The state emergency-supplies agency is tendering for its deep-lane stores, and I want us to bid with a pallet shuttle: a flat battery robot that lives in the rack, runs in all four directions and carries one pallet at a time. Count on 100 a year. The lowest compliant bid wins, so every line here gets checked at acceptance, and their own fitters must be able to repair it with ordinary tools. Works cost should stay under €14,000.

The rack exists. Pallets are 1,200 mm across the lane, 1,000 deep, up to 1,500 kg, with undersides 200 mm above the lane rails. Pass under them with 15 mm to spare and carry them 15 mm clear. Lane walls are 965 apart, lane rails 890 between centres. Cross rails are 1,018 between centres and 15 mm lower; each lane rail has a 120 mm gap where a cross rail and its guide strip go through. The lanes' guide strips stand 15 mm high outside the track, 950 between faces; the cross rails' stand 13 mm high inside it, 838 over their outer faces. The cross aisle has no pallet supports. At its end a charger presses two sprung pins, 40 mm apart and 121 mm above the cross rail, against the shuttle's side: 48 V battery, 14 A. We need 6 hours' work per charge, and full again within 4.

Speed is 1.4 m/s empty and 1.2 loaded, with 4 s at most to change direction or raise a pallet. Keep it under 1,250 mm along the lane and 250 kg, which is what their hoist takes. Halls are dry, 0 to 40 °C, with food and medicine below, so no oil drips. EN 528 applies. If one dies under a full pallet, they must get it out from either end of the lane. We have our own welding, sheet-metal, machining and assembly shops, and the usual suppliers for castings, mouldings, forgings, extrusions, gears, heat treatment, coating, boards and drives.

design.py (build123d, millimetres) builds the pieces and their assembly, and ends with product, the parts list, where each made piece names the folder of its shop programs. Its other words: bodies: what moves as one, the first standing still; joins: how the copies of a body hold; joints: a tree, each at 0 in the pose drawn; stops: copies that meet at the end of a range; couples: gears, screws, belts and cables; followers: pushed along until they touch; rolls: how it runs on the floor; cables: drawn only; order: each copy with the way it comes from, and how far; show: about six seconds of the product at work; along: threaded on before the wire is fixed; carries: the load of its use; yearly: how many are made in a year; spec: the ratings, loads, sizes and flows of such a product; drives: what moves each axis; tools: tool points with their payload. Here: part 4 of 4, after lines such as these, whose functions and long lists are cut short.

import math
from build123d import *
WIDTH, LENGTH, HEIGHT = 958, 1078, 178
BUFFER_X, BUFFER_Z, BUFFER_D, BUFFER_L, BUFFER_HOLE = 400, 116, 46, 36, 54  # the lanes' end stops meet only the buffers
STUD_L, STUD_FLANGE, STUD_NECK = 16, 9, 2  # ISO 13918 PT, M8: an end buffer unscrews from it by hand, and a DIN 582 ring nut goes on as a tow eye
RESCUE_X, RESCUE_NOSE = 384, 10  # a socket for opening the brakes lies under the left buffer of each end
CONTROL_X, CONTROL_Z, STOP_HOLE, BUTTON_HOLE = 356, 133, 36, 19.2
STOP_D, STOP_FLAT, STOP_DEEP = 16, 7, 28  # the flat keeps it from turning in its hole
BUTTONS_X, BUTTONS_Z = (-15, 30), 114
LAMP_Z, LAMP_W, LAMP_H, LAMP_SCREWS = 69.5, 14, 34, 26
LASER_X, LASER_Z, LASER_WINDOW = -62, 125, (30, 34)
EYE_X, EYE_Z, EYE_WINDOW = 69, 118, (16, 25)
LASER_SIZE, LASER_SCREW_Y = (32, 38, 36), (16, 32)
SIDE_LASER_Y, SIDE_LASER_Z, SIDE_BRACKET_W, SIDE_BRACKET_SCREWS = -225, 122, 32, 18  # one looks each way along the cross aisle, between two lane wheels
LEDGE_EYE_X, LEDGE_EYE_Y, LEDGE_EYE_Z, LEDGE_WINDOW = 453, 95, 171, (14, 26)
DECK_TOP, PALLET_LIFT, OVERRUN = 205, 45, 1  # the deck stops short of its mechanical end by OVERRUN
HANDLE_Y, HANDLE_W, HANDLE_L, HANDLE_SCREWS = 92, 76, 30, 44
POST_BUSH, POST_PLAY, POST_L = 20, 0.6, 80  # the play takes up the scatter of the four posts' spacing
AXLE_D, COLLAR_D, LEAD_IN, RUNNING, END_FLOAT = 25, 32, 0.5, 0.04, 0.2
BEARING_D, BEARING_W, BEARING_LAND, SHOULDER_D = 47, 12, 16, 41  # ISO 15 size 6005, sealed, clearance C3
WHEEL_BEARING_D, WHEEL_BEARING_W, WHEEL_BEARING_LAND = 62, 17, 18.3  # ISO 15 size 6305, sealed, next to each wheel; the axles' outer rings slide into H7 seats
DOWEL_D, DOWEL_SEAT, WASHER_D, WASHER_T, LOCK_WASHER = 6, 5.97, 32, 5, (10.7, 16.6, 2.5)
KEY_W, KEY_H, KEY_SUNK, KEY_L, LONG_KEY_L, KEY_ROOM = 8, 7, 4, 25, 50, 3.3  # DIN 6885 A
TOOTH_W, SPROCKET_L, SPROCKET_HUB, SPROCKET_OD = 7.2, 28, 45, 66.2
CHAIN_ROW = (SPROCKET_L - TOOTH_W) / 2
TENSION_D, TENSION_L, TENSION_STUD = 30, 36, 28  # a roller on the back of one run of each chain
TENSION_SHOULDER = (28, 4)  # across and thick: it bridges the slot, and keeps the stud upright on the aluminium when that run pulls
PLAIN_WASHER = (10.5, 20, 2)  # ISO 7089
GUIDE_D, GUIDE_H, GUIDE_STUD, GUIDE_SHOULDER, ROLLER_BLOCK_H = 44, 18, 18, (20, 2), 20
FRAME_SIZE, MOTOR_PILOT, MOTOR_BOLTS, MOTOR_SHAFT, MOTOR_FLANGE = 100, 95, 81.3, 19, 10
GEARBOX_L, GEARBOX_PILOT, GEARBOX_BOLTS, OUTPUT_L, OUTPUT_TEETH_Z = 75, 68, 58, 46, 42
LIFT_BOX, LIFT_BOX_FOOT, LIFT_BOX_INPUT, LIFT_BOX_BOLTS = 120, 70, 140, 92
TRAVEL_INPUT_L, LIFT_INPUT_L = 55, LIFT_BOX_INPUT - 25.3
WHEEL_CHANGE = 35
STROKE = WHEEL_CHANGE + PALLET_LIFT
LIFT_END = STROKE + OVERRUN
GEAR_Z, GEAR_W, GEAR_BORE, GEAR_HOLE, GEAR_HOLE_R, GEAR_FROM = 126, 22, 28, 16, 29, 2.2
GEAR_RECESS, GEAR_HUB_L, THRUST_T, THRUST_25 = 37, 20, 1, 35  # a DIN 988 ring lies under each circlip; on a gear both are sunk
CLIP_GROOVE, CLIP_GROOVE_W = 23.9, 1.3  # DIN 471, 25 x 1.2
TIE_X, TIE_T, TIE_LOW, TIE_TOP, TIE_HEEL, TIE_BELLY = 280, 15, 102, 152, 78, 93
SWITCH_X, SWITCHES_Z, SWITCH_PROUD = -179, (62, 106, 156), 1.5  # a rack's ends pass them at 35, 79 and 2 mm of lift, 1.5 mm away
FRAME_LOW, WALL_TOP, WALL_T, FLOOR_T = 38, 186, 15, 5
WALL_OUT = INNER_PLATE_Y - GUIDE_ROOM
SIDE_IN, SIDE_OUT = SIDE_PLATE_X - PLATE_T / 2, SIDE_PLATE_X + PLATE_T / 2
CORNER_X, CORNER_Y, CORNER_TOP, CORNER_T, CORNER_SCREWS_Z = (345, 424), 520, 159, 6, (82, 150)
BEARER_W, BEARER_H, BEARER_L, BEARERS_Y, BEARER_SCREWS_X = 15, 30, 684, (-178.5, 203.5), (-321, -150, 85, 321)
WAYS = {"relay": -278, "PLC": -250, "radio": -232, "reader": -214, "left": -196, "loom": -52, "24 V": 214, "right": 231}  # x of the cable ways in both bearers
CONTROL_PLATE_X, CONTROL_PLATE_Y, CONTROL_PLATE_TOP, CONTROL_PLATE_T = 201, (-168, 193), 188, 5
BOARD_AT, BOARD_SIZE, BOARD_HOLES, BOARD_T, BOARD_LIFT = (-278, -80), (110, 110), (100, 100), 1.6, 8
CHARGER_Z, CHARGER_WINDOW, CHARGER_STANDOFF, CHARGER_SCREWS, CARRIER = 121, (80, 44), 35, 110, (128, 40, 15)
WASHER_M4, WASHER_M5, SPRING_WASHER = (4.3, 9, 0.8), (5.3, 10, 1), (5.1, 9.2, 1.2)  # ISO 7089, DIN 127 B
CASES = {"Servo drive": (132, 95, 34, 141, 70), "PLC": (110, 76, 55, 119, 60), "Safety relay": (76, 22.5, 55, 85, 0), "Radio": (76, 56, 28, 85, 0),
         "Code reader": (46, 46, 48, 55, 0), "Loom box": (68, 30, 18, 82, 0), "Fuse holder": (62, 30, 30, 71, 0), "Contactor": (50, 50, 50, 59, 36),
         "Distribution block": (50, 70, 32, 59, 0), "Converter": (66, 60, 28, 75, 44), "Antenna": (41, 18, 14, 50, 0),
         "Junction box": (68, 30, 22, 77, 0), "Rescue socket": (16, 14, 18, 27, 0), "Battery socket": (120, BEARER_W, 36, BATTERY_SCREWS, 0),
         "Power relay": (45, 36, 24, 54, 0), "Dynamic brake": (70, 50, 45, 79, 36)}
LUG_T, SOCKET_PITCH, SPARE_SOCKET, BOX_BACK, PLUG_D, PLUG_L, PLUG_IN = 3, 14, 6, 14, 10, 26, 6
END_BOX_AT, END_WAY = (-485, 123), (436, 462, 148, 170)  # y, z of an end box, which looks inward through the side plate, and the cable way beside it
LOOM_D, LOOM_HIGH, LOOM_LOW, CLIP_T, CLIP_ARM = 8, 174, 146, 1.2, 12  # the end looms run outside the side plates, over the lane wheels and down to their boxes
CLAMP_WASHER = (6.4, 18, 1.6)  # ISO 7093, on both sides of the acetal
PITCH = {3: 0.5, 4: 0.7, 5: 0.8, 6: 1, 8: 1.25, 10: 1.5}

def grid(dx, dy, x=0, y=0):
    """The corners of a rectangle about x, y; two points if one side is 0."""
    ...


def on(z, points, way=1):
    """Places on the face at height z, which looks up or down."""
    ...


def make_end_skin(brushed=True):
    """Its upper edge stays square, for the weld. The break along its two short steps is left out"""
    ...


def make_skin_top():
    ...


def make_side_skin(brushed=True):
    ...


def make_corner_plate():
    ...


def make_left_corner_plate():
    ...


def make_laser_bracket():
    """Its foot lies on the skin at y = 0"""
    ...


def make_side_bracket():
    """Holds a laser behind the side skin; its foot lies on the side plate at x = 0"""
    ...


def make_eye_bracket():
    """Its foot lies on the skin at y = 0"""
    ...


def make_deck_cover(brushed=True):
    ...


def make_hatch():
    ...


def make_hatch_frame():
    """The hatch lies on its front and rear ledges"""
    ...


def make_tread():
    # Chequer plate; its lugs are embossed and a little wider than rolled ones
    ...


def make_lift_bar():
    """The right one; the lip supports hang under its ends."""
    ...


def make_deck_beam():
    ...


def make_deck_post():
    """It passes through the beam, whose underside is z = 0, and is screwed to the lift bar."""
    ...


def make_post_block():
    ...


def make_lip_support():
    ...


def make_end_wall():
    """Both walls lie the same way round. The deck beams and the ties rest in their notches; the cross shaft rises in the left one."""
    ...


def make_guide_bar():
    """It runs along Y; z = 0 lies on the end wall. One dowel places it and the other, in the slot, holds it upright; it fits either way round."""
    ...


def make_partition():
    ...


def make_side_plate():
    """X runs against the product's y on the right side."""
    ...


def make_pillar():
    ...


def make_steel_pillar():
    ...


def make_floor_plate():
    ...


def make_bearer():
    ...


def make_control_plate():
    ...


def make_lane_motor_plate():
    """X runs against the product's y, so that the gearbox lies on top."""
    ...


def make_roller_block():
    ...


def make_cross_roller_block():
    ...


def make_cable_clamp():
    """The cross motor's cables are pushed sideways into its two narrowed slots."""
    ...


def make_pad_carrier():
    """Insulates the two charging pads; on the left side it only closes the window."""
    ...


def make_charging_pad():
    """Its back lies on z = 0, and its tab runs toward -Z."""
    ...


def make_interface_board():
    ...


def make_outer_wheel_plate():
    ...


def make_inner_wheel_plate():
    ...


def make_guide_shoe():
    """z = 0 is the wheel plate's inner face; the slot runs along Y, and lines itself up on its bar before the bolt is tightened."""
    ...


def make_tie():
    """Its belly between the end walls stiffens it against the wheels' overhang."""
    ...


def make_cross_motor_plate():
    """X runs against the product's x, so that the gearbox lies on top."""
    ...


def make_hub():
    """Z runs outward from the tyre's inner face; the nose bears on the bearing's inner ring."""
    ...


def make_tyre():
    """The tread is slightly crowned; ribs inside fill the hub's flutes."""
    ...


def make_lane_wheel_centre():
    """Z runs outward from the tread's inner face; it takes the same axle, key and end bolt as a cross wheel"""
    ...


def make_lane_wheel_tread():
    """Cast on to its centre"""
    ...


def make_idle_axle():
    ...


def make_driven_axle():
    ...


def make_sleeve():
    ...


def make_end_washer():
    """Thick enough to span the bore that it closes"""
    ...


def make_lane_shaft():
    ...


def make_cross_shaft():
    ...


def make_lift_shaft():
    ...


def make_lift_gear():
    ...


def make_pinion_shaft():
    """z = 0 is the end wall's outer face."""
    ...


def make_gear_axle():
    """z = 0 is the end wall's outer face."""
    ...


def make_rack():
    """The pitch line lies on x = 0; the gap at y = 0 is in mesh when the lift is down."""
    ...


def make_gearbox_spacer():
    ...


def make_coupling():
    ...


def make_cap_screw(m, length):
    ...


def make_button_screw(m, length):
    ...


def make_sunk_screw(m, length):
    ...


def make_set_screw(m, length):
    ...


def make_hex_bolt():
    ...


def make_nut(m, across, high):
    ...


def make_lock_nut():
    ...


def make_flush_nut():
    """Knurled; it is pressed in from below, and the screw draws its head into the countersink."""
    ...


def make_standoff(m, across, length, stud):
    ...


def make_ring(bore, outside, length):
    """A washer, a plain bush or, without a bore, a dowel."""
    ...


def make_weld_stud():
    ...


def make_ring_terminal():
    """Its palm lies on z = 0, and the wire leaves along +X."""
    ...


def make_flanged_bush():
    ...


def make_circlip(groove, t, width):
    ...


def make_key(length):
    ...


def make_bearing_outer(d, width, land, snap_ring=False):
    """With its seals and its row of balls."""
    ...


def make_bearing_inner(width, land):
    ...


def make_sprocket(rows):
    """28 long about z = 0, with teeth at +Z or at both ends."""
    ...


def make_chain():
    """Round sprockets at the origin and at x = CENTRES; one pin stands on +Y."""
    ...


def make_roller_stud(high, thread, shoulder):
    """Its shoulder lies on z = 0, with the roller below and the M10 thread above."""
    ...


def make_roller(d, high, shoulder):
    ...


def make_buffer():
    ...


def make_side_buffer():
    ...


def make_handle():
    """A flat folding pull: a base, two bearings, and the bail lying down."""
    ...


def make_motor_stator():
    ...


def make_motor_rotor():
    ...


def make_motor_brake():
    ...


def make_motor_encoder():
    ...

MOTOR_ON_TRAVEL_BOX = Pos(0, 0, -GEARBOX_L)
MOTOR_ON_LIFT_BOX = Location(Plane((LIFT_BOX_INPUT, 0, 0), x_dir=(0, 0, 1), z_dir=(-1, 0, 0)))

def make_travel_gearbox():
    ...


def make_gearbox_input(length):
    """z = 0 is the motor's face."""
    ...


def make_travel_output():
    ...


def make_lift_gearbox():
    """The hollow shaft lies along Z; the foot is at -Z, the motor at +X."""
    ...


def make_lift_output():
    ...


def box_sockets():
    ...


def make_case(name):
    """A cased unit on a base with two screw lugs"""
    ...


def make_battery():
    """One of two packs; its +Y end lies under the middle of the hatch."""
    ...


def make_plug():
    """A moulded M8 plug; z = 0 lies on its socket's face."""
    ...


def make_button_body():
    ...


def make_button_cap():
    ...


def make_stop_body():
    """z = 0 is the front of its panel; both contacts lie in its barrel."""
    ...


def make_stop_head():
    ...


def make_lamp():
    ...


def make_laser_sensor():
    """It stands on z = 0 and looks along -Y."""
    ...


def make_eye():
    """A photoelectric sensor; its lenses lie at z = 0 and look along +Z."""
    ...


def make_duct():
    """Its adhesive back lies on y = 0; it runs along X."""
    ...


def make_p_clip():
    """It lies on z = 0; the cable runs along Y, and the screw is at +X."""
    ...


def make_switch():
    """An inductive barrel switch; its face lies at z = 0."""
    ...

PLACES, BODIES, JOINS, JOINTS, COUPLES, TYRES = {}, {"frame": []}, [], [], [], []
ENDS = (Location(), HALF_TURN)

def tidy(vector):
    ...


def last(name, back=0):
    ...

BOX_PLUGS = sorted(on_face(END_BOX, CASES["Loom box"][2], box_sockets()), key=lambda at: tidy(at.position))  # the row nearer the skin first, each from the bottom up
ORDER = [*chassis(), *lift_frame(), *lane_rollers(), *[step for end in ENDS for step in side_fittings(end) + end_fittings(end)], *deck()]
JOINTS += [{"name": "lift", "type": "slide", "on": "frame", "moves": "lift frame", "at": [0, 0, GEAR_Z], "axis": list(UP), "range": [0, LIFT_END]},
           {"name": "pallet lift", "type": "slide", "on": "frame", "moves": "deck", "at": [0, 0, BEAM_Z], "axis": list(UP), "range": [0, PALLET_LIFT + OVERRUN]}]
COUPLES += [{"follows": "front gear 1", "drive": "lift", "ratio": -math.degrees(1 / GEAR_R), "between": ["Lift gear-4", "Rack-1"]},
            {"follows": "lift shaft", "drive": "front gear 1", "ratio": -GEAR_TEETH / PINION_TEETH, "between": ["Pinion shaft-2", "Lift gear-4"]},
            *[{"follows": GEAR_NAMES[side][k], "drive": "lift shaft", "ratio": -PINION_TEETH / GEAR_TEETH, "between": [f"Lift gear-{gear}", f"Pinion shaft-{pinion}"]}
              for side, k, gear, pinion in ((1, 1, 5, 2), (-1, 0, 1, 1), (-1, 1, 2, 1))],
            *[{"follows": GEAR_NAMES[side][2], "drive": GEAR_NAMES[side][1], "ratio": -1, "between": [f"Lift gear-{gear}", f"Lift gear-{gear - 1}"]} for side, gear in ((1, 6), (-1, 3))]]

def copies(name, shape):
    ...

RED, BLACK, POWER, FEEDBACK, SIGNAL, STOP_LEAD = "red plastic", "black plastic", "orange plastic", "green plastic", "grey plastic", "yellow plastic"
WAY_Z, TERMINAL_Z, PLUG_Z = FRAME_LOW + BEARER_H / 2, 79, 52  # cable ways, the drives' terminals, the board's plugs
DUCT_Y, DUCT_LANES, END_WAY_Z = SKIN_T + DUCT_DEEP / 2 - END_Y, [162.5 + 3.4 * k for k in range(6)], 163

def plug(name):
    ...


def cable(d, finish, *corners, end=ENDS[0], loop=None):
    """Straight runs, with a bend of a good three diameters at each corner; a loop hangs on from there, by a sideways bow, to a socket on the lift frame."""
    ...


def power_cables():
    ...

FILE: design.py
def signal_cables():
    z, right, loom, way = TERMINAL_Z, WAYS["24 V"], WAYS["loom"], WAY_Z
    reader, radio, cross, rear, stop = (plug(name)[0] for name in ("reader", "radio", "cross drive", "rear loom", "rear stop"))
    tail, board, across, plc, front = 28 - WALL_OUT - SWITCH_PROUD, -plug("rear loom")[1], plug("right loom")[1], -168, BEARERS_Y[0]
    clipped, beside, wall = SIDE_OUT + CLIP_T + LOOM_D / 2, SIDE_OUT + 19, 8 - END_WAY[1]
    to_box = lambda x, y: [(x, y, 124), (clipped, y, 124), (clipped, -62, LOOM_HIGH), (clipped, -325, LOOM_HIGH), (clipped, -368, LOOM_LOW),
                           (clipped, END_BOX_AT[0] + CASES["Loom box"][1] / 2, LOOM_LOW)]
    to_stop = lambda x, y: [(x, y, 132), (beside, 14, 132), (beside, -62, LOOM_HIGH), (beside, -365, LOOM_HIGH), (beside, -400, END_WAY_Z), (beside, wall, END_WAY_Z),
                            (392, wall, END_WAY_Z), (392, -504, END_WAY_Z), (392, -504, CONTROL_Z), (CONTROL_X + STOP_D / 2 - 1, -504, CONTROL_Z)]
    return [
        cable(8, SIGNAL, plug("PLC"), (WAYS["PLC"], -205, way), (-195, -262, way), (plc, -262, way)),
        cable(8, SIGNAL, plug("relay"), (WAYS["relay"], -200, way), (-252, -245, way), (-252, -270, way)),
        cable(9, SIGNAL, plug("right loom"), (-208, across, PLUG_Z), (-175, across, 43), (loom, across, 43), (loom, -125, 43), (loom, -160, way), (loom, -215, way),
              (right, -215, way), (right, 12, way), (261, 12, way)),
        cable(5, SIGNAL, (-180, 277, way), (-180, 262, way), (WAYS["reader"], 238, way), (WAYS["reader"], 25, way), (reader, -8, PLUG_Z), plug("reader")),
        cable(5, SIGNAL, (WAYS["radio"], 252, way), (WAYS["radio"], 28, way), (radio, -4, PLUG_Z), plug("radio")),
        cable(3, BLACK, (-424, 15, 57), (-424, 15, 92), (-337, 15, 92), (-337, 290, 92), (-305, 290, 55), (-278, 290, 55)),  # antenna
        cable(6, SIGNAL, plug("cross drive"), (cross, 0, PLUG_Z), (cross, 35, z), (cross, 103, z)),
        cable(6, SIGNAL, (288, 5, 59), (288, 5, z), (288, -78, z)), cable(6, SIGNAL, (316, 19, 59), (316, 19, z), (316, 103, z)),  # junction box to lane and lift drive
        cable(5, SIGNAL, (302, 19, 59), (302, 19, z), (308, 55, z), (308, 90, 91), (308, 150, 91), (308, 200, 76), (308, 231, 76)),  # to the dynamic brake's coil and auxiliary contact
        cable(4, SIGNAL, (248, -20, 133), (248, -20, 115), (262, 5, 102), (262, 5, 86), (274, 5, 72), (274, 5, 59)),  # contactor's coil and mirror contact
        cable(5, SIGNAL, (23, front, 95), (-2, front, 95), (-28, -196, 82), (-28, -196, 42), (-28, -275, 42), (-92, -275, 42)),  # battery data
        cable(3, SIGNAL, (SWITCH_X, tail, SWITCHES_Z[0]), (SWITCH_X, -340, SWITCHES_Z[0]), (plc, -340, SWITCHES_Z[0])),  # lift switches
        *[cable(3, SIGNAL, (SWITCH_X, tail, high), (SWITCH_X, y, high), (SWITCH_X, y, 75), (plc, y, 75)) for high, y in zip(SWITCHES_Z[1:], (-328, -316))],
        # The end looms pass outside the side plates, each with its stop button's own cable tied to it.
        cable(LOOM_D, SIGNAL, (316, 5, 59), *to_box(316, 5)), cable(4.5, STOP_LEAD, (302, 5, 59), *to_stop(302, 5)),
        cable(LOOM_D, SIGNAL, (-rear, board, PLUG_Z), (-rear, 0, PLUG_Z), *to_box(-rear, 0), end=ENDS[1]),
        cable(4.5, STOP_LEAD, (-stop, board, PLUG_Z), (-stop, 10, PLUG_Z), *to_stop(-stop, 10), end=ENDS[1])]


def corner_cable(d, tail, end, across, *inside):
    """From a fitting in an end's left corner, across the end in the ducts or straight to the near side, and along the side plate to its middle window."""
    (x, _, z), side = tail, 1 if across else -1
    lane, wall, top = side * (SIDE_OUT + 12.5), -END_WAY[0] - 9, DUCT_LANES[-1] if across else END_WAY_Z
    corners = [tail, (x, -486, z), (x, -486, top)]
    if across:
        x = 372
        corners += [(tail[0], DUCT_Y, top), (x, DUCT_Y, top), (x, -490, top), (x, -465, END_WAY_Z)]
    corners += [(x, wall, END_WAY_Z), (lane, wall, END_WAY_Z), (lane, -400, END_WAY_Z), (lane, -365, LOOM_HIGH), (lane, -62, LOOM_HIGH)]
    corners = [tuple((end * Pos(*p)).position) for p in corners]
    return cable(d, SIGNAL, *corners, (corners[-1][0], *inside[0][1:]), *inside)


def direct_cables():
    """Those that work on a dead shuttle, and so pass no end box: the power buttons' to their relay, and the rescue sockets' to the board."""
    button, socket = (-CONTROL_X, -509, CONTROL_Z), (-RESCUE_X, CASES["Rescue socket"][2] - CORNER_Y, BUFFER_Z)
    relay, under = CONTROL_PLATE_X + CONTROL_PLATE_T + CASES["Power relay"][2], TIE_BELLY - 4.5
    to_relay = lambda x, y, z, at: [(x, y, z), (x, at, z), (x, at, under), (relay, at, under)]
    to_board = lambda name, y, z: [(plug(name)[0], y, z), (plug(name)[0], -158, z), (plug(name)[0], -158, PLUG_Z), plug(name)]
    return [corner_cable(3, button, ENDS[0], True, *to_relay(295, -10, 112, 140)), corner_cable(3, button, ENDS[1], False, *to_relay(301, 28, 118, 133)),
            corner_cable(4, socket, ENDS[0], False, *to_board("front rescue", -28, 118)),
            corner_cable(4, socket, ENDS[1], True, (-330, 10, 112), (-330, -50, 112), *to_board("rear rescue", -100, 112))]


def end_cables(end):
    """From the fittings of one end to the plugs on its box; those from beyond the wheels lie in the ducts on the skin, one above the other."""
    skin, tails = DUCT_Y, [tuple(tidy((at * Pos(0, 0, PLUG_L)).position)) for at in BOX_PLUGS]
    outer, inner = tails[:5], tails[5:]
    button = lambda x, z, high: [(x, -509, z), (x, -498, z), (x, -498, high)]
    starts = [lambda z: [(EYE_X, -520, EYE_Z + 16), (EYE_X, -520, z), (EYE_X + 20, skin, z)], lambda z: [*button(BUTTONS_X[1], BUTTONS_Z, z), (BUTTONS_X[1] + 25, skin, z)],
              lambda z: [*button(BUTTONS_X[0], BUTTONS_Z, z), (BUTTONS_X[0] + 25, skin, z)], lambda z: [(LASER_X, -515, LASER_Z + 18), (LASER_X, -515, z), (LASER_X + 25, skin, z)],
              lambda z: [(-CONTROL_X, -CORNER_Y, LAMP_Z), (-CONTROL_X, -495, LAMP_Z), (-368, -495, 110), (-368, -495, z), (-368, skin, z)]]
    riser = lambda tail: 350 + 4 * (tail[2] - outer[0][2]) / SOCKET_PITCH
    cables = []
    for start, tail, z in zip(starts, outer, DUCT_LANES):
        x = riser(tail)
        cables.append(cable(3, SIGNAL, *start(z), (x, skin, z), (x, tail[1], z), (x, *tail[1:]), tail, end=end))
    cables.append(cable(3, SIGNAL, (CONTROL_X, -CORNER_Y, LAMP_Z), (CONTROL_X, inner[0][1], LAMP_Z), (CONTROL_X, *inner[0][1:]), inner[0], end=end))
    ledge, way = 166.6, END_WAY[2] + 6  # the pallet sensors' cables are tied to the upper standoffs; cable ties are left out
    outside = [[(445, SIDE_LASER_Y, SIDE_LASER_Z + 18), (445, SIDE_LASER_Y, ledge), (445, -380, ledge)], [(LEDGE_EYE_X, -LEDGE_EYE_Y - 16, ledge), (LEDGE_EYE_X, -380, ledge)],
               [(LEDGE_EYE_X, LEDGE_EYE_Y - 16, ledge), (LEDGE_EYE_X, 50, ledge), (466, 20, ledge), (466, -380, ledge)]]
    for k, (start, tail) in enumerate(zip(outside, inner[1:])):
        x, y = start[-1][0], -448 - 4 * k
        cables.append(cable(3, SIGNAL, *start, (x, -420, way), (x, y, way), (riser(tail), y, way), (riser(tail), *tail[1:]), tail, end=end))
    return cables


CABLES = [*power_cables(), *signal_cables(), *direct_cables(), *[c for end in ENDS for c in end_cables(end)]]


if __name__ == "__main__":
    assembly = Compound(children=[
        *copies("Lane shaft", make_lane_shaft()),  # Lane shaft
        *copies("Key 25", make_key(KEY_L)),  # Key 25
        *copies("Sprocket", make_sprocket([CHAIN_ROW])),  # Sprocket
        *copies("Partition", make_partition()),  # Partition
        *copies("Bearing outer ring", make_bearing_outer(BEARING_D, BEARING_W, BEARING_LAND)),  # Bearing outer ring
        *copies("Bearing inner ring", make_bearing_inner(BEARING_W, BEARING_LAND)),  # Bearing inner ring
        *copies("Wheel bearing outer ring", make_bearing_outer(WHEEL_BEARING_D, WHEEL_BEARING_W, WHEEL_BEARING_LAND, True)),  # Wheel bearing outer ring
        *copies("Wheel bearing inner ring", make_bearing_inner(WHEEL_BEARING_W, WHEEL_BEARING_LAND)),  # Wheel bearing inner ring
        *copies("Pillar", make_pillar()),  # Pillar
        *copies("Steel pillar", make_steel_pillar()),  # Steel pillar
        *copies("End wall", make_end_wall()),  # End wall
        *copies("Flanged bush", make_flanged_bush()),  # Flanged bush
        *copies("Pinion shaft", make_pinion_shaft()),  # Pinion shaft
        *copies("Key 50", make_key(LONG_KEY_L)),  # Key 50
        *copies("Gear axle", make_gear_axle()),  # Gear axle
        *copies("End washer", make_end_washer()),  # End washer
        *copies("Lock washer", make_ring(*LOCK_WASHER)),  # Lock washer
        *copies("Gearbox spacer", make_gearbox_spacer()),  # Gearbox spacer
        *copies("Lift gearbox", make_lift_gearbox()),  # Lift gearbox
        *copies("Lift gearbox input", make_gearbox_input(LIFT_INPUT_L)),  # Lift gearbox input
        *copies("Lift gearbox output", make_lift_output()),  # Lift gearbox output
        *copies("Motor stator", make_motor_stator()),  # Motor stator
        *copies("Motor rotor", make_motor_rotor()),  # Motor rotor
        *copies("Motor brake", make_motor_brake()),  # Motor brake
        *copies("Motor encoder", make_motor_encoder()),  # Motor encoder
        *copies("Standoff M6x55", make_standoff(6, 10, 55, 10)),  # Standoff M6x55
        *copies("Large washer", make_ring(*CLAMP_WASHER)),  # Large washer
        *copies("Cable clamp", make_cable_clamp()),  # Cable clamp
        *copies("Lift gear", make_lift_gear()),  # Lift gear
        *copies("Gear bush", make_ring(AXLE_D, GEAR_BORE, GEAR_HUB_L)),  # Gear bush
        *copies("Thrust ring 25", make_ring(AXLE_D, THRUST_25, THRUST_T)),  # Thrust ring 25
        *copies("Circlip 25", make_circlip(CLIP_GROOVE, 1.2, 3)),  # Circlip 25
        *copies("Guide bar", make_guide_bar()),  # Guide bar
        *copies("Guide shoe", make_guide_shoe()),  # Guide shoe
        *copies("Post block", make_post_block()),  # Post block
        *copies("Post bush", make_ring(POST_BUSH, POST_BUSH + 3, 25)),  # Post bush
        *copies("Lift shaft", make_lift_shaft()),  # Lift shaft
        *copies("Coupling", make_coupling()),  # Coupling
        *copies("Lane motor plate", make_lane_motor_plate()),  # Lane motor plate
        *copies("Travel gearbox", make_travel_gearbox()),  # Travel gearbox
        *copies("Travel gearbox input", make_gearbox_input(TRAVEL_INPUT_L)),  # Travel gearbox input
        *copies("Travel gearbox output", make_travel_output()),  # Travel gearbox output
        *copies("Lift switch", make_switch()),  # Lift switch
        *copies("Thin nut M8", make_nut(8, 13, 4)),  # Thin nut M8
        *copies("Chain", make_chain()),  # Chain
        *copies("Tension roller stud", make_roller_stud(TENSION_L, TENSION_STUD, TENSION_SHOULDER)),  # Tension roller stud
        *copies("Tension roller", make_roller(TENSION_D, TENSION_L, TENSION_SHOULDER)),  # Tension roller
        *copies("Washer M10", make_ring(*PLAIN_WASHER)),  # Washer M10
        *copies("Nut M10", make_nut(10, 16, 8.4)),  # Nut M10
        *copies("Floor plate", make_floor_plate()),  # Floor plate
        *copies("Flush nut M6", make_flush_nut()),  # Flush nut M6
        *copies("Bearer", make_bearer()),  # Bearer
        *copies("Servo drive", make_case("Servo drive")),  # Servo drive
        *copies("PLC", make_case("PLC")),  # PLC
        *copies("Safety relay", make_case("Safety relay")),  # Safety relay
        *copies("Radio", make_case("Radio")),  # Radio
        *copies("Code reader", make_case("Code reader")),  # Code reader
        *copies("Junction box", make_case("Junction box")),  # Junction box
        *copies("Dynamic brake", make_case("Dynamic brake")),  # Dynamic brake
        *copies("Rescue socket", make_case("Rescue socket")),  # Rescue socket
        *copies("Battery socket", make_case("Battery socket")),  # Battery socket
        *copies("Loom box", make_case("Loom box")),  # Loom box
        *copies("Plug", make_plug()),  # Plug
        *copies("Standoff M3x8", make_standoff(3, 5.5, BOARD_LIFT, FLOOR_T)),  # Standoff M3x8
        *copies("Interface board", make_interface_board()),  # Interface board
        *copies("Control plate", make_control_plate()),  # Control plate
        *copies("Fuse holder", make_case("Fuse holder")),  # Fuse holder
        *copies("Contactor", make_case("Contactor")),  # Contactor
        *copies("Distribution block", make_case("Distribution block")),  # Distribution block
        *copies("Converter", make_case("Converter")),  # Converter
        *copies("Power relay", make_case("Power relay")),  # Power relay
        *copies("Double sprocket", make_sprocket([-CHAIN_ROW, CHAIN_ROW])),  # Double sprocket
        *copies("Sleeve", make_sleeve()),  # Sleeve
        *copies("Driven axle", make_driven_axle()),  # Driven axle
        *copies("Idle axle", make_idle_axle()),  # Idle axle
        *copies("Side plate", make_side_plate()),  # Side plate
        *copies("Lane wheel centre", make_lane_wheel_centre()),  # Lane wheel centre
        *copies("Lane wheel tread", make_lane_wheel_tread()),  # Lane wheel tread
        *copies("Hub", make_hub()),  # Hub
        *copies("Tyre", make_tyre()),  # Tyre
        *copies("Cross motor plate", make_cross_motor_plate()),  # Cross motor plate
        *copies("Cross shaft", make_cross_shaft()),  # Cross shaft
        *copies("Tie", make_tie()),  # Tie
        *copies("Inner wheel plate", make_inner_wheel_plate()),  # Inner wheel plate
        *copies("Dowel 6x20", make_ring(0, DOWEL_D, 20)),  # Dowel 6x20
        *copies("Rack", make_rack()),  # Rack
        *copies("Cross roller block", make_cross_roller_block()),  # Cross roller block
        *copies("Outer wheel plate", make_outer_wheel_plate()),  # Outer wheel plate
        *copies("Nylon standoff", make_standoff(6, 10, 50, 10)),  # Nylon standoff
        *copies("Battery", make_battery()),  # Battery
        *copies("Standoff M3x30", make_standoff(3, 5.5, 30, 6)),  # Standoff M3x30
        *copies("Photoelectric sensor", make_eye()),  # Photoelectric sensor
        *copies("Side bracket", make_side_bracket()),  # Side bracket
        *copies("Side buffer", make_side_buffer()),  # Side buffer
        *copies("Standoff M6x35", make_standoff(6, 10, CHARGER_STANDOFF, 10)),  # Standoff M6x35
        *copies("Pad carrier", make_pad_carrier()),  # Pad carrier
        *copies("Charging pad", make_charging_pad()),  # Charging pad
        *copies("Lock nut M4", make_lock_nut()),  # Lock nut M4
        *copies("Washer M4", make_ring(*WASHER_M4)),  # Washer M4
        *copies("Ring terminal", make_ring_terminal()),  # Ring terminal
        *copies("Washer M5", make_ring(*WASHER_M5)),  # Washer M5
        *copies("Spring washer M5", make_ring(*SPRING_WASHER)),  # Spring washer M5
        *copies("Nut M5", make_nut(5, 8, 4.7)),  # Nut M5
        *copies("P-clip", make_p_clip()),  # P-clip
        *copies("Side skin", make_side_skin()),  # Side skin
        *copies("Roller block", make_roller_block()),  # Roller block
        *copies("Guide roller stud", make_roller_stud(GUIDE_H, GUIDE_STUD, GUIDE_SHOULDER)),  # Guide roller stud
        *copies("Guide roller", make_roller(GUIDE_D, GUIDE_H, GUIDE_SHOULDER)),  # Guide roller
        *copies("Corner plate", make_corner_plate()),  # Corner plate
        *copies("Left corner plate", make_left_corner_plate()),  # Left corner plate
        *copies("Weld stud", make_weld_stud()),  # Weld stud
        *copies("Buffer", make_buffer()),  # Buffer
        *copies("Lamp", make_lamp()),  # Lamp
        *copies("Stop button", make_stop_body()),  # Stop button
        *copies("Stop button head", make_stop_head()),  # Stop button head
        *copies("Stop button nut", make_nut(STOP_D, 19, 4)),  # Stop button nut
        *copies("End skin", make_end_skin()),  # End skin
        *copies("Skin top", make_skin_top()),  # Skin top
        *copies("Cable duct", make_duct()),  # Cable duct
        *copies("Push button", make_button_body()),  # Push button
        *copies("Push button cap", make_button_cap()),  # Push button cap
        *copies("Push button nut", make_nut(19, 22, 3)),  # Push button nut
        *copies("Laser bracket", make_laser_bracket()),  # Laser bracket
        *copies("Laser sensor", make_laser_sensor()),  # Laser sensor
        *copies("Eye bracket", make_eye_bracket()),  # Eye bracket
        *copies("Antenna", make_case("Antenna")),  # Antenna
        *copies("Deck cover", make_deck_cover()),  # Deck cover
        *copies("Hatch frame", make_hatch_frame()),  # Hatch frame
        *copies("Lift bar", make_lift_bar()),  # Lift bar
        *copies("Deck beam", make_deck_beam()),  # Deck beam
        *copies("Deck post", make_deck_post()),  # Deck post
        *copies("Lip support", make_lip_support()),  # Lip support
        *copies("Tread", make_tread()),  # Tread
        *copies("Hatch", make_hatch()),  # Hatch
        *copies("Handle", make_handle()),  # Handle
        *copies("Set screw M6x8", make_set_screw(6, 8)),  # Set screw M6x8
        *copies("Sunk screw M10x25", make_sunk_screw(10, 25)),  # Sunk screw M10x25
        *copies("Hex bolt M10x20", make_hex_bolt()),  # Hex bolt M10x20
        *copies("Cap screw M8x25", make_cap_screw(8, 25)),  # Cap screw M8x25
        *copies("Button screw M10x40", make_button_screw(10, 40)),  # Button screw M10x40
        *copies("Button screw M6x16", make_button_screw(6, 16)),  # Button screw M6x16
        *copies("Cap screw M8x30", make_cap_screw(8, 30)),  # Cap screw M8x30
        *copies("Cap screw M6x25", make_cap_screw(6, 25)),  # Cap screw M6x25
        *copies("Sunk screw M5x12", make_sunk_screw(5, 12)),  # Sunk screw M5x12
        *copies("Button screw M4x8", make_button_screw(4, 8)),  # Button screw M4x8
        *copies("Button screw M3x6", make_button_screw(3, 6)),  # Button screw M3x6
        *copies("Button screw M4x10", make_button_screw(4, 10)),  # Button screw M4x10
        *copies("Cap screw M5x25", make_cap_screw(5, 25)),  # Cap screw M5x25
        *copies("Cap screw M5x16", make_cap_screw(5, 16)),  # Cap screw M5x16
        *copies("Sunk screw M8x30", make_sunk_screw(8, 30)),  # Sunk screw M8x30
        *copies("Cap screw M6x8", make_cap_screw(6, 8)),  # Cap screw M6x8
        *copies("Cap screw M6x12", make_cap_screw(6, 12)),  # Cap screw M6x12
        *copies("Button screw M3x20", make_button_screw(3, 20)),  # Button screw M3x20
        *copies("Sunk screw M4x30", make_sunk_screw(4, 30)),  # Sunk screw M4x30
        *copies("Button screw M6x30", make_button_screw(6, 30)),  # Button screw M6x30
        *copies("Button screw M6x10", make_button_screw(6, 10)),  # Button screw M6x10
        *copies("Button screw M4x12", make_button_screw(4, 12)),  # Button screw M4x12
        *copies("Cap screw M6x30", make_cap_screw(6, 30)),  # Cap screw M6x30
        *copies("Button screw M3x12", make_button_screw(3, 12)),  # Button screw M3x12
        *copies("Cap screw M6x16", make_cap_screw(6, 16)),  # Cap screw M6x16
        *copies("Button screw M3x16", make_button_screw(3, 16)),  # Button screw M3x16

        *copies("Button screw M4x6", make_button_screw(4, 6)),  # Button screw M4x6
        *copies("Sunk screw M8x25", make_sunk_screw(8, 25)),  # Sunk screw M8x25
        *copies("Button screw M5x12", make_button_screw(5, 12)),  # Button screw M5x12
        *copies("Sunk screw M4x12", make_sunk_screw(4, 12)),  # Sunk screw M4x12
    ])

GREEN, ORANGE = "#3cb583 paint", "#f7862b paint"
MILD, S355, C45, ALU, SHEET = "mild steel S235", "structural steel S355", "steel C45", "aluminium 6061-T6", "aluminium 5052-H32"
MADE = {
    "End skin": (S355, GREEN), "Skin top": (S355, GREEN), "Side skin": (SHEET, GREEN), "Deck cover": (SHEET, ORANGE), "Hatch": (SHEET, ORANGE), "Hatch frame": (SHEET, ORANGE),
    "Tread": (SHEET, "aluminium"), "Lift bar": (ALU, "aluminium"), "Deck beam": (S355, "black paint"), "Deck post": (C45, "steel"), "Post block": (ALU, "aluminium"),
    "Lip support": (ALU, "aluminium"), "End wall": (S355, "zinc steel"), "Partition": (ALU, "aluminium"), "Side plate": (ALU, "aluminium"), "Pillar": (ALU, "aluminium"),
    "Floor plate": (SHEET, "aluminium"), "Bearer": (ALU, "aluminium"), "Control plate": (SHEET, "aluminium"), "Lane motor plate": (ALU, "aluminium"),
    "Cross motor plate": (ALU, "aluminium"), "Roller block": (ALU, "aluminium"), "Cable clamp": ("acetal (POM)", "black plastic"), "Corner plate": (MILD, "black paint"),
    "Laser bracket": (MILD, "zinc steel"), "Eye bracket": (MILD, "zinc steel"), "Pad carrier": ("phenolic laminate", "black plastic"),
    "Charging pad": ("copper", "copper"), "Interface board": ("FR4", "green"), "Outer wheel plate": (ALU, "aluminium"), "Inner wheel plate": (ALU, "aluminium"),
    "Tie": (S355, "zinc steel"), "Hub": (C45, "zinc steel"), "Tyre": ("TPU", "#a81e24 plastic"), "Idle axle": (C45, "steel"), "Driven axle": (C45, "steel"),
    "Sleeve": (C45, "steel"), "Lane shaft": (C45, "steel"), "Cross shaft": (C45, "steel"), "Lift shaft": (C45, "steel"), "Coupling": (C45, "zinc steel"),
    "Lift gear": (C45, "steel"), "Pinion shaft": ("case-hardening steel 16MnCr5", "steel"), "Gear axle": ("alloy steel 42CrMo4", "steel"), "Rack": (C45, "steel"), "End washer": (S355, "zinc steel"),
    "Guide bar": (C45, "steel"), "Guide shoe": ("phosphor bronze", "bronze"), "Cross roller block": (ALU, "aluminium"), "Left corner plate": (MILD, "black paint"),
    "Side bracket": (MILD, "zinc steel"), "Gearbox spacer": (C45, "steel"), "Steel pillar": (C45, "steel"),
}
SCREWS = {"Cap screw": "ISO4762", "Button screw": "ISO7380", "Sunk screw": "ISO10642", "Hex bolt": "ISO4017", "Set screw": "ISO4026"}
SCREWS_IN_VIEW = {"Button screw M4x6": "ISO7380 M4x6", "Button screw M4x10": "ISO7380 M4x10", "Sunk screw M4x12": "ISO10642 M4x12"}


def unit(name, material, finish, grams, threads=()):
    return {"bought": name, "material": material, "finish": finish, "grams": grams, **({"threads": list(threads)} if threads else {})}


def thread(d, start, end, male=False, pitch=None):
    return {"male": male, "d": d, "pitch": pitch or PITCH[d], "from": tidy(start), "to": tidy(end)}


def tapped(d, places, depth):
    return [thread(d, at.position, (at * Pos(0, 0, -depth)).position) for at in places]


def standoff(name, m, length, stud, grams, material="brass", finish="nickel"):
    return unit(name, material, finish, grams, [thread(m, (0, 0, 0), (0, 0, -stud), True), thread(m, (0, 0, length), (0, 0, max(2, length - 14)))])


MOTOR = "servo motor 48 V 1500 W, 3000 rpm, 4.8 N m, 100 frame, with 24 V brake of 8 N m and 17-bit encoder"
TRAVEL_BOX, LIFT_GEARBOX = "planetary gearbox 10:1, 100 frame, 150 N m, shaft 25", "bevel planetary gearbox 140:1, 120 frame, 300 N m, 480 N m peak, hollow shaft 25"
ROLLER, TENSIONER = "stud guide roller 44 x 18, M10, polyurethane on a ball bearing", "stud chain tension roller 30 x 36, M10, shoulder 28 x 4, hardened steel on sealed needle bearings"
WHEEL_BEARING = "deep groove ball bearing 6305-2RS NR C3, 25 x 62 x 17, with snap ring, C 23.4 kN, C0 11.6 kN"
LANE_WHEEL = "drive wheel 125 x 50, 500 kg at 6 km/h, cast polyurethane 92 Shore A on an aluminium centre, bore 25 H7 with DIN 6885 keyway"
BUTTON, STOP = "metal push button 19 mm, 5 A, ring lit 24 V", "emergency stop switch for a 16 mm hole with a flat, panels to 6 mm, fluted 30 mm mushroom, turn to release, two NC contacts"
BUSH_METAL = "mild steel strip with sintered bronze and PTFE lining"
MOTOR_HOLES = on(0, grid(MOTOR_BOLTS, MOTOR_BOLTS), -1)
SET_SCREW_HOLE = [thread(6, (SPROCKET_HUB / 2, 0, 0), (AXLE_D / 2 + KEY_ROOM, 0, 0))]
BOUGHT = {
    **{name: {"bought": f"{SCREWS[name.rpartition(' ')[0]]} {name.rpartition(' ')[2]}"} for name in PLACES if name.rpartition(" ")[0] in SCREWS},
    **{name: {"bought": bought, "finish": "stainless steel"} for name, bought in SCREWS_IN_VIEW.items()},
    "Lane wheel centre": unit(LANE_WHEEL, "aluminium", "aluminium", 550), "Lane wheel tread": unit(LANE_WHEEL, "polyurethane", "#a81e24 plastic", 215),
    # The small bearings are 6005-2RS C3; each outer ring is drawn in one with its balls and seals
    "Wheel bearing outer ring": unit(WHEEL_BEARING, "bearing steel", "steel", 165), "Wheel bearing inner ring": unit(WHEEL_BEARING, "bearing steel", "steel", 70),
    "Bearing outer ring": {"bought": "BEARING 6005"}, "Bearing inner ring": {"bought": "BEARING 6005"}, "Dowel 6x20": {"bought": "ISO2338 6x20"},
    "Thin nut M8": {"bought": "ISO4035 M8x1"}, "Lock nut M4": {"bought": "ISO10511 M4"}, "Nut M10": {"bought": "ISO4032 M10"}, "Washer M10": {"bought": "ISO7089 M10"},
    "Flush nut M6": unit("knurled press-in nut M6 with countersunk head, 5 long, hole 9", "stainless steel 304", "stainless steel", 1.7, [thread(6, (0, 0, 0), (0, 0, FLOOR_T))]),
    "Thrust ring 25": unit("shim ring DIN 988 25 x 35 x 1", "spring steel", "steel", 3.7),
    "Washer M4": {"bought": "ISO7089 M4"}, "Washer M5": {"bought": "ISO7089 M5"}, "Nut M5": {"bought": "ISO4032 M5"},
    "Spring washer M5": unit("spring lock washer M5, DIN 127 B, 5.1 x 9.2 x 1.2", "zinc steel", "zinc steel", 0.36),
    "Ring terminal": unit("bare ring terminal 4 mm2, M5", "copper, tinned", "tin", 1.5),
    "Weld stud": unit("weld stud M8 x 16, ISO 13918 PT, steel 4.8, copper plated", MILD, "copper plated steel", 5.3, [thread(8, (0, 0, STUD_NECK), (0, 0, STUD_L), True)]),
    "Large washer": unit("large or penny washer ISO7093 M6, 18 x 1.6, zinc steel", "steel", "zinc steel", 2.8),
    "Lock washer": unit("pair of wedge-lock washers M10, 10.7 x 16.6 x 2.5", "hardened steel", "zinc steel", 2.3),
    "Key 25": unit("parallel key DIN6885 A 8 x 7 x 25, steel C45", C45, "bright steel", 10), "Key 50": unit("parallel key DIN6885 A 8 x 7 x 50, steel C45", C45, "bright steel", 21),
    "Circlip 25": {**unit("shaft circlip DIN 471 25 x 1.2, groove 23.9 x 1.3", "spring steel", "blackened spring steel", 2), "flexible": True},
    "Flanged bush": unit("flanged composite bush 25 x 28 x 11.5, flange 35", BUSH_METAL, "tin-plated steel", 15),
    "Gear bush": unit("wrapped composite bush 25 x 28 x 20", BUSH_METAL, "tin-plated steel", 19), "Post bush": unit("wrapped composite bush 20 x 23 x 25", BUSH_METAL, "tin-plated steel", 19),
    "Sprocket": unit("ready-bored ISO 606 sprocket 08B-1, z15, 25 H7 with keyway and one set screw hole", C45, "steel", 303, SET_SCREW_HOLE),
    "Double sprocket": unit("ready-bored ISO 606 sprocket for two single chains 08B-1, z15, 25 H7 with keyway and one set screw hole", C45, "steel", 360, SET_SCREW_HOLE),
    "Chain": unit("roller chain 08B-1, simplex, 30 pitches, with connecting link", "steel", "grey steel", 266),
    "Tension roller stud": unit(TENSIONER, "steel", "blackened steel", 91, [thread(10, (0, 0, 0), (0, 0, TENSION_STUD), True)]), "Tension roller": unit(TENSIONER, "bearing steel", "steel", 123),
    "Guide roller stud": unit(ROLLER, "steel", "blackened steel", 50, [thread(10, (0, 0, 0), (0, 0, GUIDE_STUD), True)]), "Guide roller": unit(ROLLER, "polyurethane", "black plastic", 50),
    "Buffer": unit("rubber buffer 46 x 36 with steel insert, tapped M8", "rubber NR", "black rubber", 90, [thread(8, (0, 0, STUD_NECK), (0, 0, STUD_L))]),
    "Side buffer": unit("rubber buffer 46 x 60 with steel insert, hole 6.6", "rubber NR", "black rubber", 120),
    "Handle": unit("flat folding handle 76 x 30", "zinc", "black paint", 55, tapped(3, on(0, grid(HANDLE_SCREWS, 0), -1), 5)),
    "Standoff M3x8": standoff("hexagon standoff M3 x 8, stud 5", 3, BOARD_LIFT, FLOOR_T, 2), "Standoff M3x30": standoff("hexagon standoff M3 x 30, stud 6", 3, 30, 6, 6),
    "Standoff M6x35": standoff("hexagon standoff M6 x 35, stud 10", 6, CHARGER_STANDOFF, 10, 25),
    "Standoff M6x55": standoff("hexagon standoff M6 x 55, stud 10", 6, 55, 10, 39), "Nylon standoff": standoff("nylon hexagon standoff M6 x 50, stud 10", 6, 50, 10, 5, "PA6", "white plastic"),
    "P-clip": {**unit("nylon P-clip 8 mm, 10 wide, M4, black", "PA6", "black plastic", 0.75), "flexible": True},
    "Cable duct": unit("self-adhesive flat cable duct 22.5 x 6 with lid, 230 long", "PVC", "light grey plastic", 13),
    "Motor stator": unit(MOTOR, "aluminium", "black paint", 2900), "Motor rotor": unit(MOTOR, "steel", "steel", 1200), "Motor brake": unit(MOTOR, "steel", "dark grey paint", 800),
    "Motor encoder": unit(MOTOR, "PA6-GF30", "red plastic", 150),
    "Travel gearbox": unit(TRAVEL_BOX, "aluminium", "grey paint", 2200, tapped(6, on(0, grid(GEARBOX_BOLTS, GEARBOX_BOLTS)), 13) + tapped(8, [MOTOR_ON_TRAVEL_BOX * p for p in MOTOR_HOLES], 18)),
    "Travel gearbox input": unit(TRAVEL_BOX, "steel", "steel", 200), "Travel gearbox output": unit(TRAVEL_BOX, "steel", "steel", 650),
    "Lift gearbox": unit(LIFT_GEARBOX, "aluminium", "grey paint", 7500,
                         tapped(10, on(-LIFT_BOX_FOOT, grid(LIFT_BOX_BOLTS, LIFT_BOX_BOLTS), -1), 18) + tapped(8, [MOTOR_ON_LIFT_BOX * p for p in MOTOR_HOLES], 18)),
    "Lift gearbox input": unit(LIFT_GEARBOX, "steel", "steel", 650), "Lift gearbox output": unit(LIFT_GEARBOX, "steel", "steel", 1850),
    "Battery": unit("LiFePO4 battery pack 48 V 21 Ah, 30 A, 60 A peak, for parallel use, with main switch, protection board, thermistor, RS485 and a switched, fused charge port",
                    "steel", "dark blue paint", 10000),
    "Battery socket": unit("blind-mate battery socket 58 V 120 A, with charge and data contacts", "PA6-GF30 V0", "black plastic", 130),
    "Servo drive": unit("servo drive 48 V, 40 A, 110 A peak, CANopen, with brake output and safe torque off", "aluminium", "black paint", 700),
    "PLC": unit("compact PLC 24 V 6 W, 16 in, 12 out, CAN, RS485, Ethernet", "PC-ABS V0", "light grey plastic", 350),
    "Safety relay": unit("two-channel safety relay 24 V 2 W, with monitored reset and feedback loop", "PC-ABS V0", "yellow plastic", 200), "Radio": unit("Wi-Fi serial gateway 24 V 4 W, 2.4 and 5.8 GHz", "aluminium", "grey paint", 200),
    "Antenna": unit("low-profile Wi-Fi antenna 2.4 and 5.8 GHz", "ABS", "black plastic", 25), "Code reader": unit("position code reader 24 V 3 W", "aluminium", "blue paint", 170),
    "Loom box": unit("field I/O box 24 V 4 A, CANopen with built-in 120 ohm termination, ten M8 sockets", "PBT-GF30", "yellow plastic", 80,
                     [thread(8, (*p, CASES["Loom box"][2]), (*p, CASES["Loom box"][2] - PLUG_IN - 1), pitch=1) for p in box_sockets()]),
    "Plug": unit("moulded M8 sensor plug, straight, keyed", "TPU", "black plastic", 4, [thread(8, (0, 0, 0), (0, 0, -PLUG_IN), True, 1)]),
    "Junction box": unit("passive junction box 24 V 6 A, with spring terminals and cord grips", "PC-ABS V0", "light grey plastic", 70),
    "Rescue socket": unit("flange socket M8, four poles, 30 V 3 A, for rear mounting", "PA6-GF30", "black plastic", 10),
    "Power relay": unit("impulse relay, latching, coil 48 V DC, contact 16 A 60 V DC", "PA6-GF30 V0", "light grey plastic", 70),
    "Dynamic brake": unit("dynamic brake unit: three NC contacts 40 A on 3 x 0.33 ohm 50 W, NC auxiliary contact, coil 24 V 2 W", "aluminium", "aluminium", 350),
    "Fuse holder": unit("fuse holder with slow 63 A 58 V fuse, and fused taps of 10 A and 1 A", "PA6-GF30 V0", "black plastic", 90), "Contactor": unit("DC contactor 48 V 150 A with precharge and mirror contact, coil 24 V 2 W", "PBT-GF30 V0", "black plastic", 330),
    "Distribution block": unit("two-pole distribution block 160 A", "PA6-GF30 V0", "grey plastic", 190), "Converter": unit("DC converter 48 to 24 V, 6 A", "aluminium", "aluminium", 220),
    "Push button": unit(BUTTON, "stainless steel 304", "stainless steel", 21, [thread(19, (0, 0, 0), (0, 0, -16), True, 1)]), "Push button cap": unit(BUTTON, "stainless steel 304", "stainless steel", 3),
    "Push button nut": unit(BUTTON, "brass", "nickel", 4, [thread(19, (0, 0, 0), (0, 0, 3), False, 1)]),
    "Stop button": unit(STOP, "PA6", "light grey plastic", 25, [thread(STOP_D, (0, 0, 0), (0, 0, -14), True, 1)]), "Stop button head": unit(STOP, "PA6", "red plastic", 7),
    "Stop button nut": unit(STOP, "PA6", "grey plastic", 3, [thread(STOP_D, (0, 0, 0), (0, 0, 4), False, 1)]),
    "Lamp": unit("LED signal lamp 24 V 1 W, blue-white, lens 14 x 34", "PC", "#dcebff plastic", 16, tapped(3, on(0, grid(0, LAMP_SCREWS), -1), 8)),
    "Laser sensor": unit("laser distance sensor 24 V 2 W", "ABS", "black plastic", 65, tapped(4, on(0, [(0, y - 1) for y in LASER_SCREW_Y], -1), 8)),
    "Photoelectric sensor": unit("photoelectric sensor 24 V 0.5 W", "PBT-GF30", "black plastic", 15),
    "Lift switch": unit("inductive switch M8 x 1, 24 V, 3 mm", "brass", "nickel", 10, [thread(8, (0, 0, 0), (0, 0, 24), True, 1)]),
}

product = {
    "name": "Four-way pallet shuttle",
    "yearly": 100,
    "pieces": {**{name: {"folder": name.lower().replace(" ", "_"), "material": material, "finish": finish} for name, (material, finish) in MADE.items()}, **BOUGHT},
    "bodies": BODIES,
    "joins": JOINS,
    "joints": JOINTS,
    # At the top the washers under the four posts stop the deck, and the deck's beams stop the lift frame; one pair of each is named
    "stops": [{"joint": "lift", "at": 0, "between": ["Tie-1", "End wall-1"]}, {"joint": "lift", "at": LIFT_END, "between": ["Inner wheel plate-1", "Deck beam-1"]},
              {"joint": "pallet lift", "at": 0, "between": ["Deck beam-1", "End wall-1"]}, {"joint": "pallet lift", "at": PALLET_LIFT + OVERRUN, "between": [last("End washer", 2), "Post block-1"]}],
    "couples": COUPLES,
    "followers": [{"joint": "pallet lift", "between": ["Deck beam-1", "Inner wheel plate-1"], "toward": -1}],
    "rolls": {"along": [1, 0, 0], "wheels": TYRES, "driven_by": "cross wheel 1"},
    # 4.8 N m x 10 x 0.94 at the shafts; 300 rpm across and 240 along the lane are both 1.57 m/s.
    # The lift is rated by its gearbox: 300 N m x 0.9 on a pitch radius of 15; its peak is the drive's current limit, 400 N m.
    "drives": [{"joint": "cross travel", "by": ["Motor stator-3", "Motor rotor-3"], "rated": 45, "peak": 120, "speed": 1800, "brake": True},
               {"joint": "lane travel", "by": ["Motor stator-1", "Motor rotor-1"], "rated": 45, "peak": 120, "speed": 1440, "brake": True},
               {"joint": "lift", "by": ["Motor stator-2", "Motor rotor-2"], "rated": 18000, "peak": 24000, "speed": 30, "brake": True}],
    # The pallet lies on the two treads; the tool point is midway between them, over the cover
    "tools": [{"on": "Deck cover-1", "at": [0, 0, DECK_TOP], "payload_kg": 1500}],
    "carries": [{"on": ["Tread-1", "Tread-2"], "newtons": 14700}],
    # Rails. 48 V: two packs in parallel, 60 A and 120 A peak, through their main switches, the 63 A fuse and the contactor to the distribution block; one motor works at a time.
    #   24 V: converter, 6 A, from the fuse's 10 A tap through the power relay; the interface board shares it out through six fuses.
    #   On and off: either power button, by a cable of its own, pulses that latching relay's coil from the 1 A tap; their rings are lit from the converter.
    #   Off, there is no 24 V: the contactor is open, the brakes are closed, and nothing draws current.
    #   Charge: 54 V, 14 A, from the lugs on the pads to the packs' charge port, which is dead until it senses the charger.
    # Lane, cross and lift motor: each its own servo drive (40 A, 110 A peak), fed by a twin cable, with a motor cable of 6 mm2 cores.
    #   Each brake hangs on its drive's 24 V brake output and each encoder on its feedback input, both in the 6 mm cable beside the motor cable.
    #   On a dead shuttle, 24 V at the rescue socket of either end opens each brake singly, through the board's diodes; it is then towed by a ring nut on a buffer's stud.
    #   The dynamic brake's coil hangs beside the contactor's. Whenever that is dead, its contacts load the lift motor's phases with 0.33 ohm each,
    #   and only then does its auxiliary contact pass the rescue line to the lift's brake: a full pallet sinks at about 10 mm/s, with the motor at 750 to 1,050 rpm.
    # Stop buttons: two channels each, in series, in yellow cables of their own, by the passive junction box and the board to the safety relay; they pass no bus node.
    #   The relay opens the contactor's coil and the drives' safe torque off (right loom, control cables); the brakes then close.
    #   It closes again only on the reset pulse that the PLC gives for a push button, and only if the contactor's mirror contact has closed.
    # Four lasers, the middle push buttons and the lamps: inputs and outputs of the end boxes, on CAN to the PLC by the end looms.
    #   The two end boxes are the ends of that bus, and terminate it; the PLC and the drives hang on it unterminated.
    # Lift switches and battery data: straight to the PLC. Code reader and radio: RS485 by the board. There is no fan.
    "cables": CABLES,
    "order": ORDER,
    "show": [{"move": {"cross travel": -540}, "seconds": 1.5}, {"move": {"lift": WHEEL_CHANGE}, "seconds": 1}, {"move": {"lane travel": 540}, "seconds": 1.2},
             {"move": {"lift": STROKE}, "seconds": 1.2}, {"move": {"lane travel": 0}, "seconds": 1.2}, {"move": {"lift": 0}, "seconds": 1.5}],
    "spec": {"size": [WIDTH, LENGTH, None], "grams": 195000, "volts": 48, "watts": 1500},
}
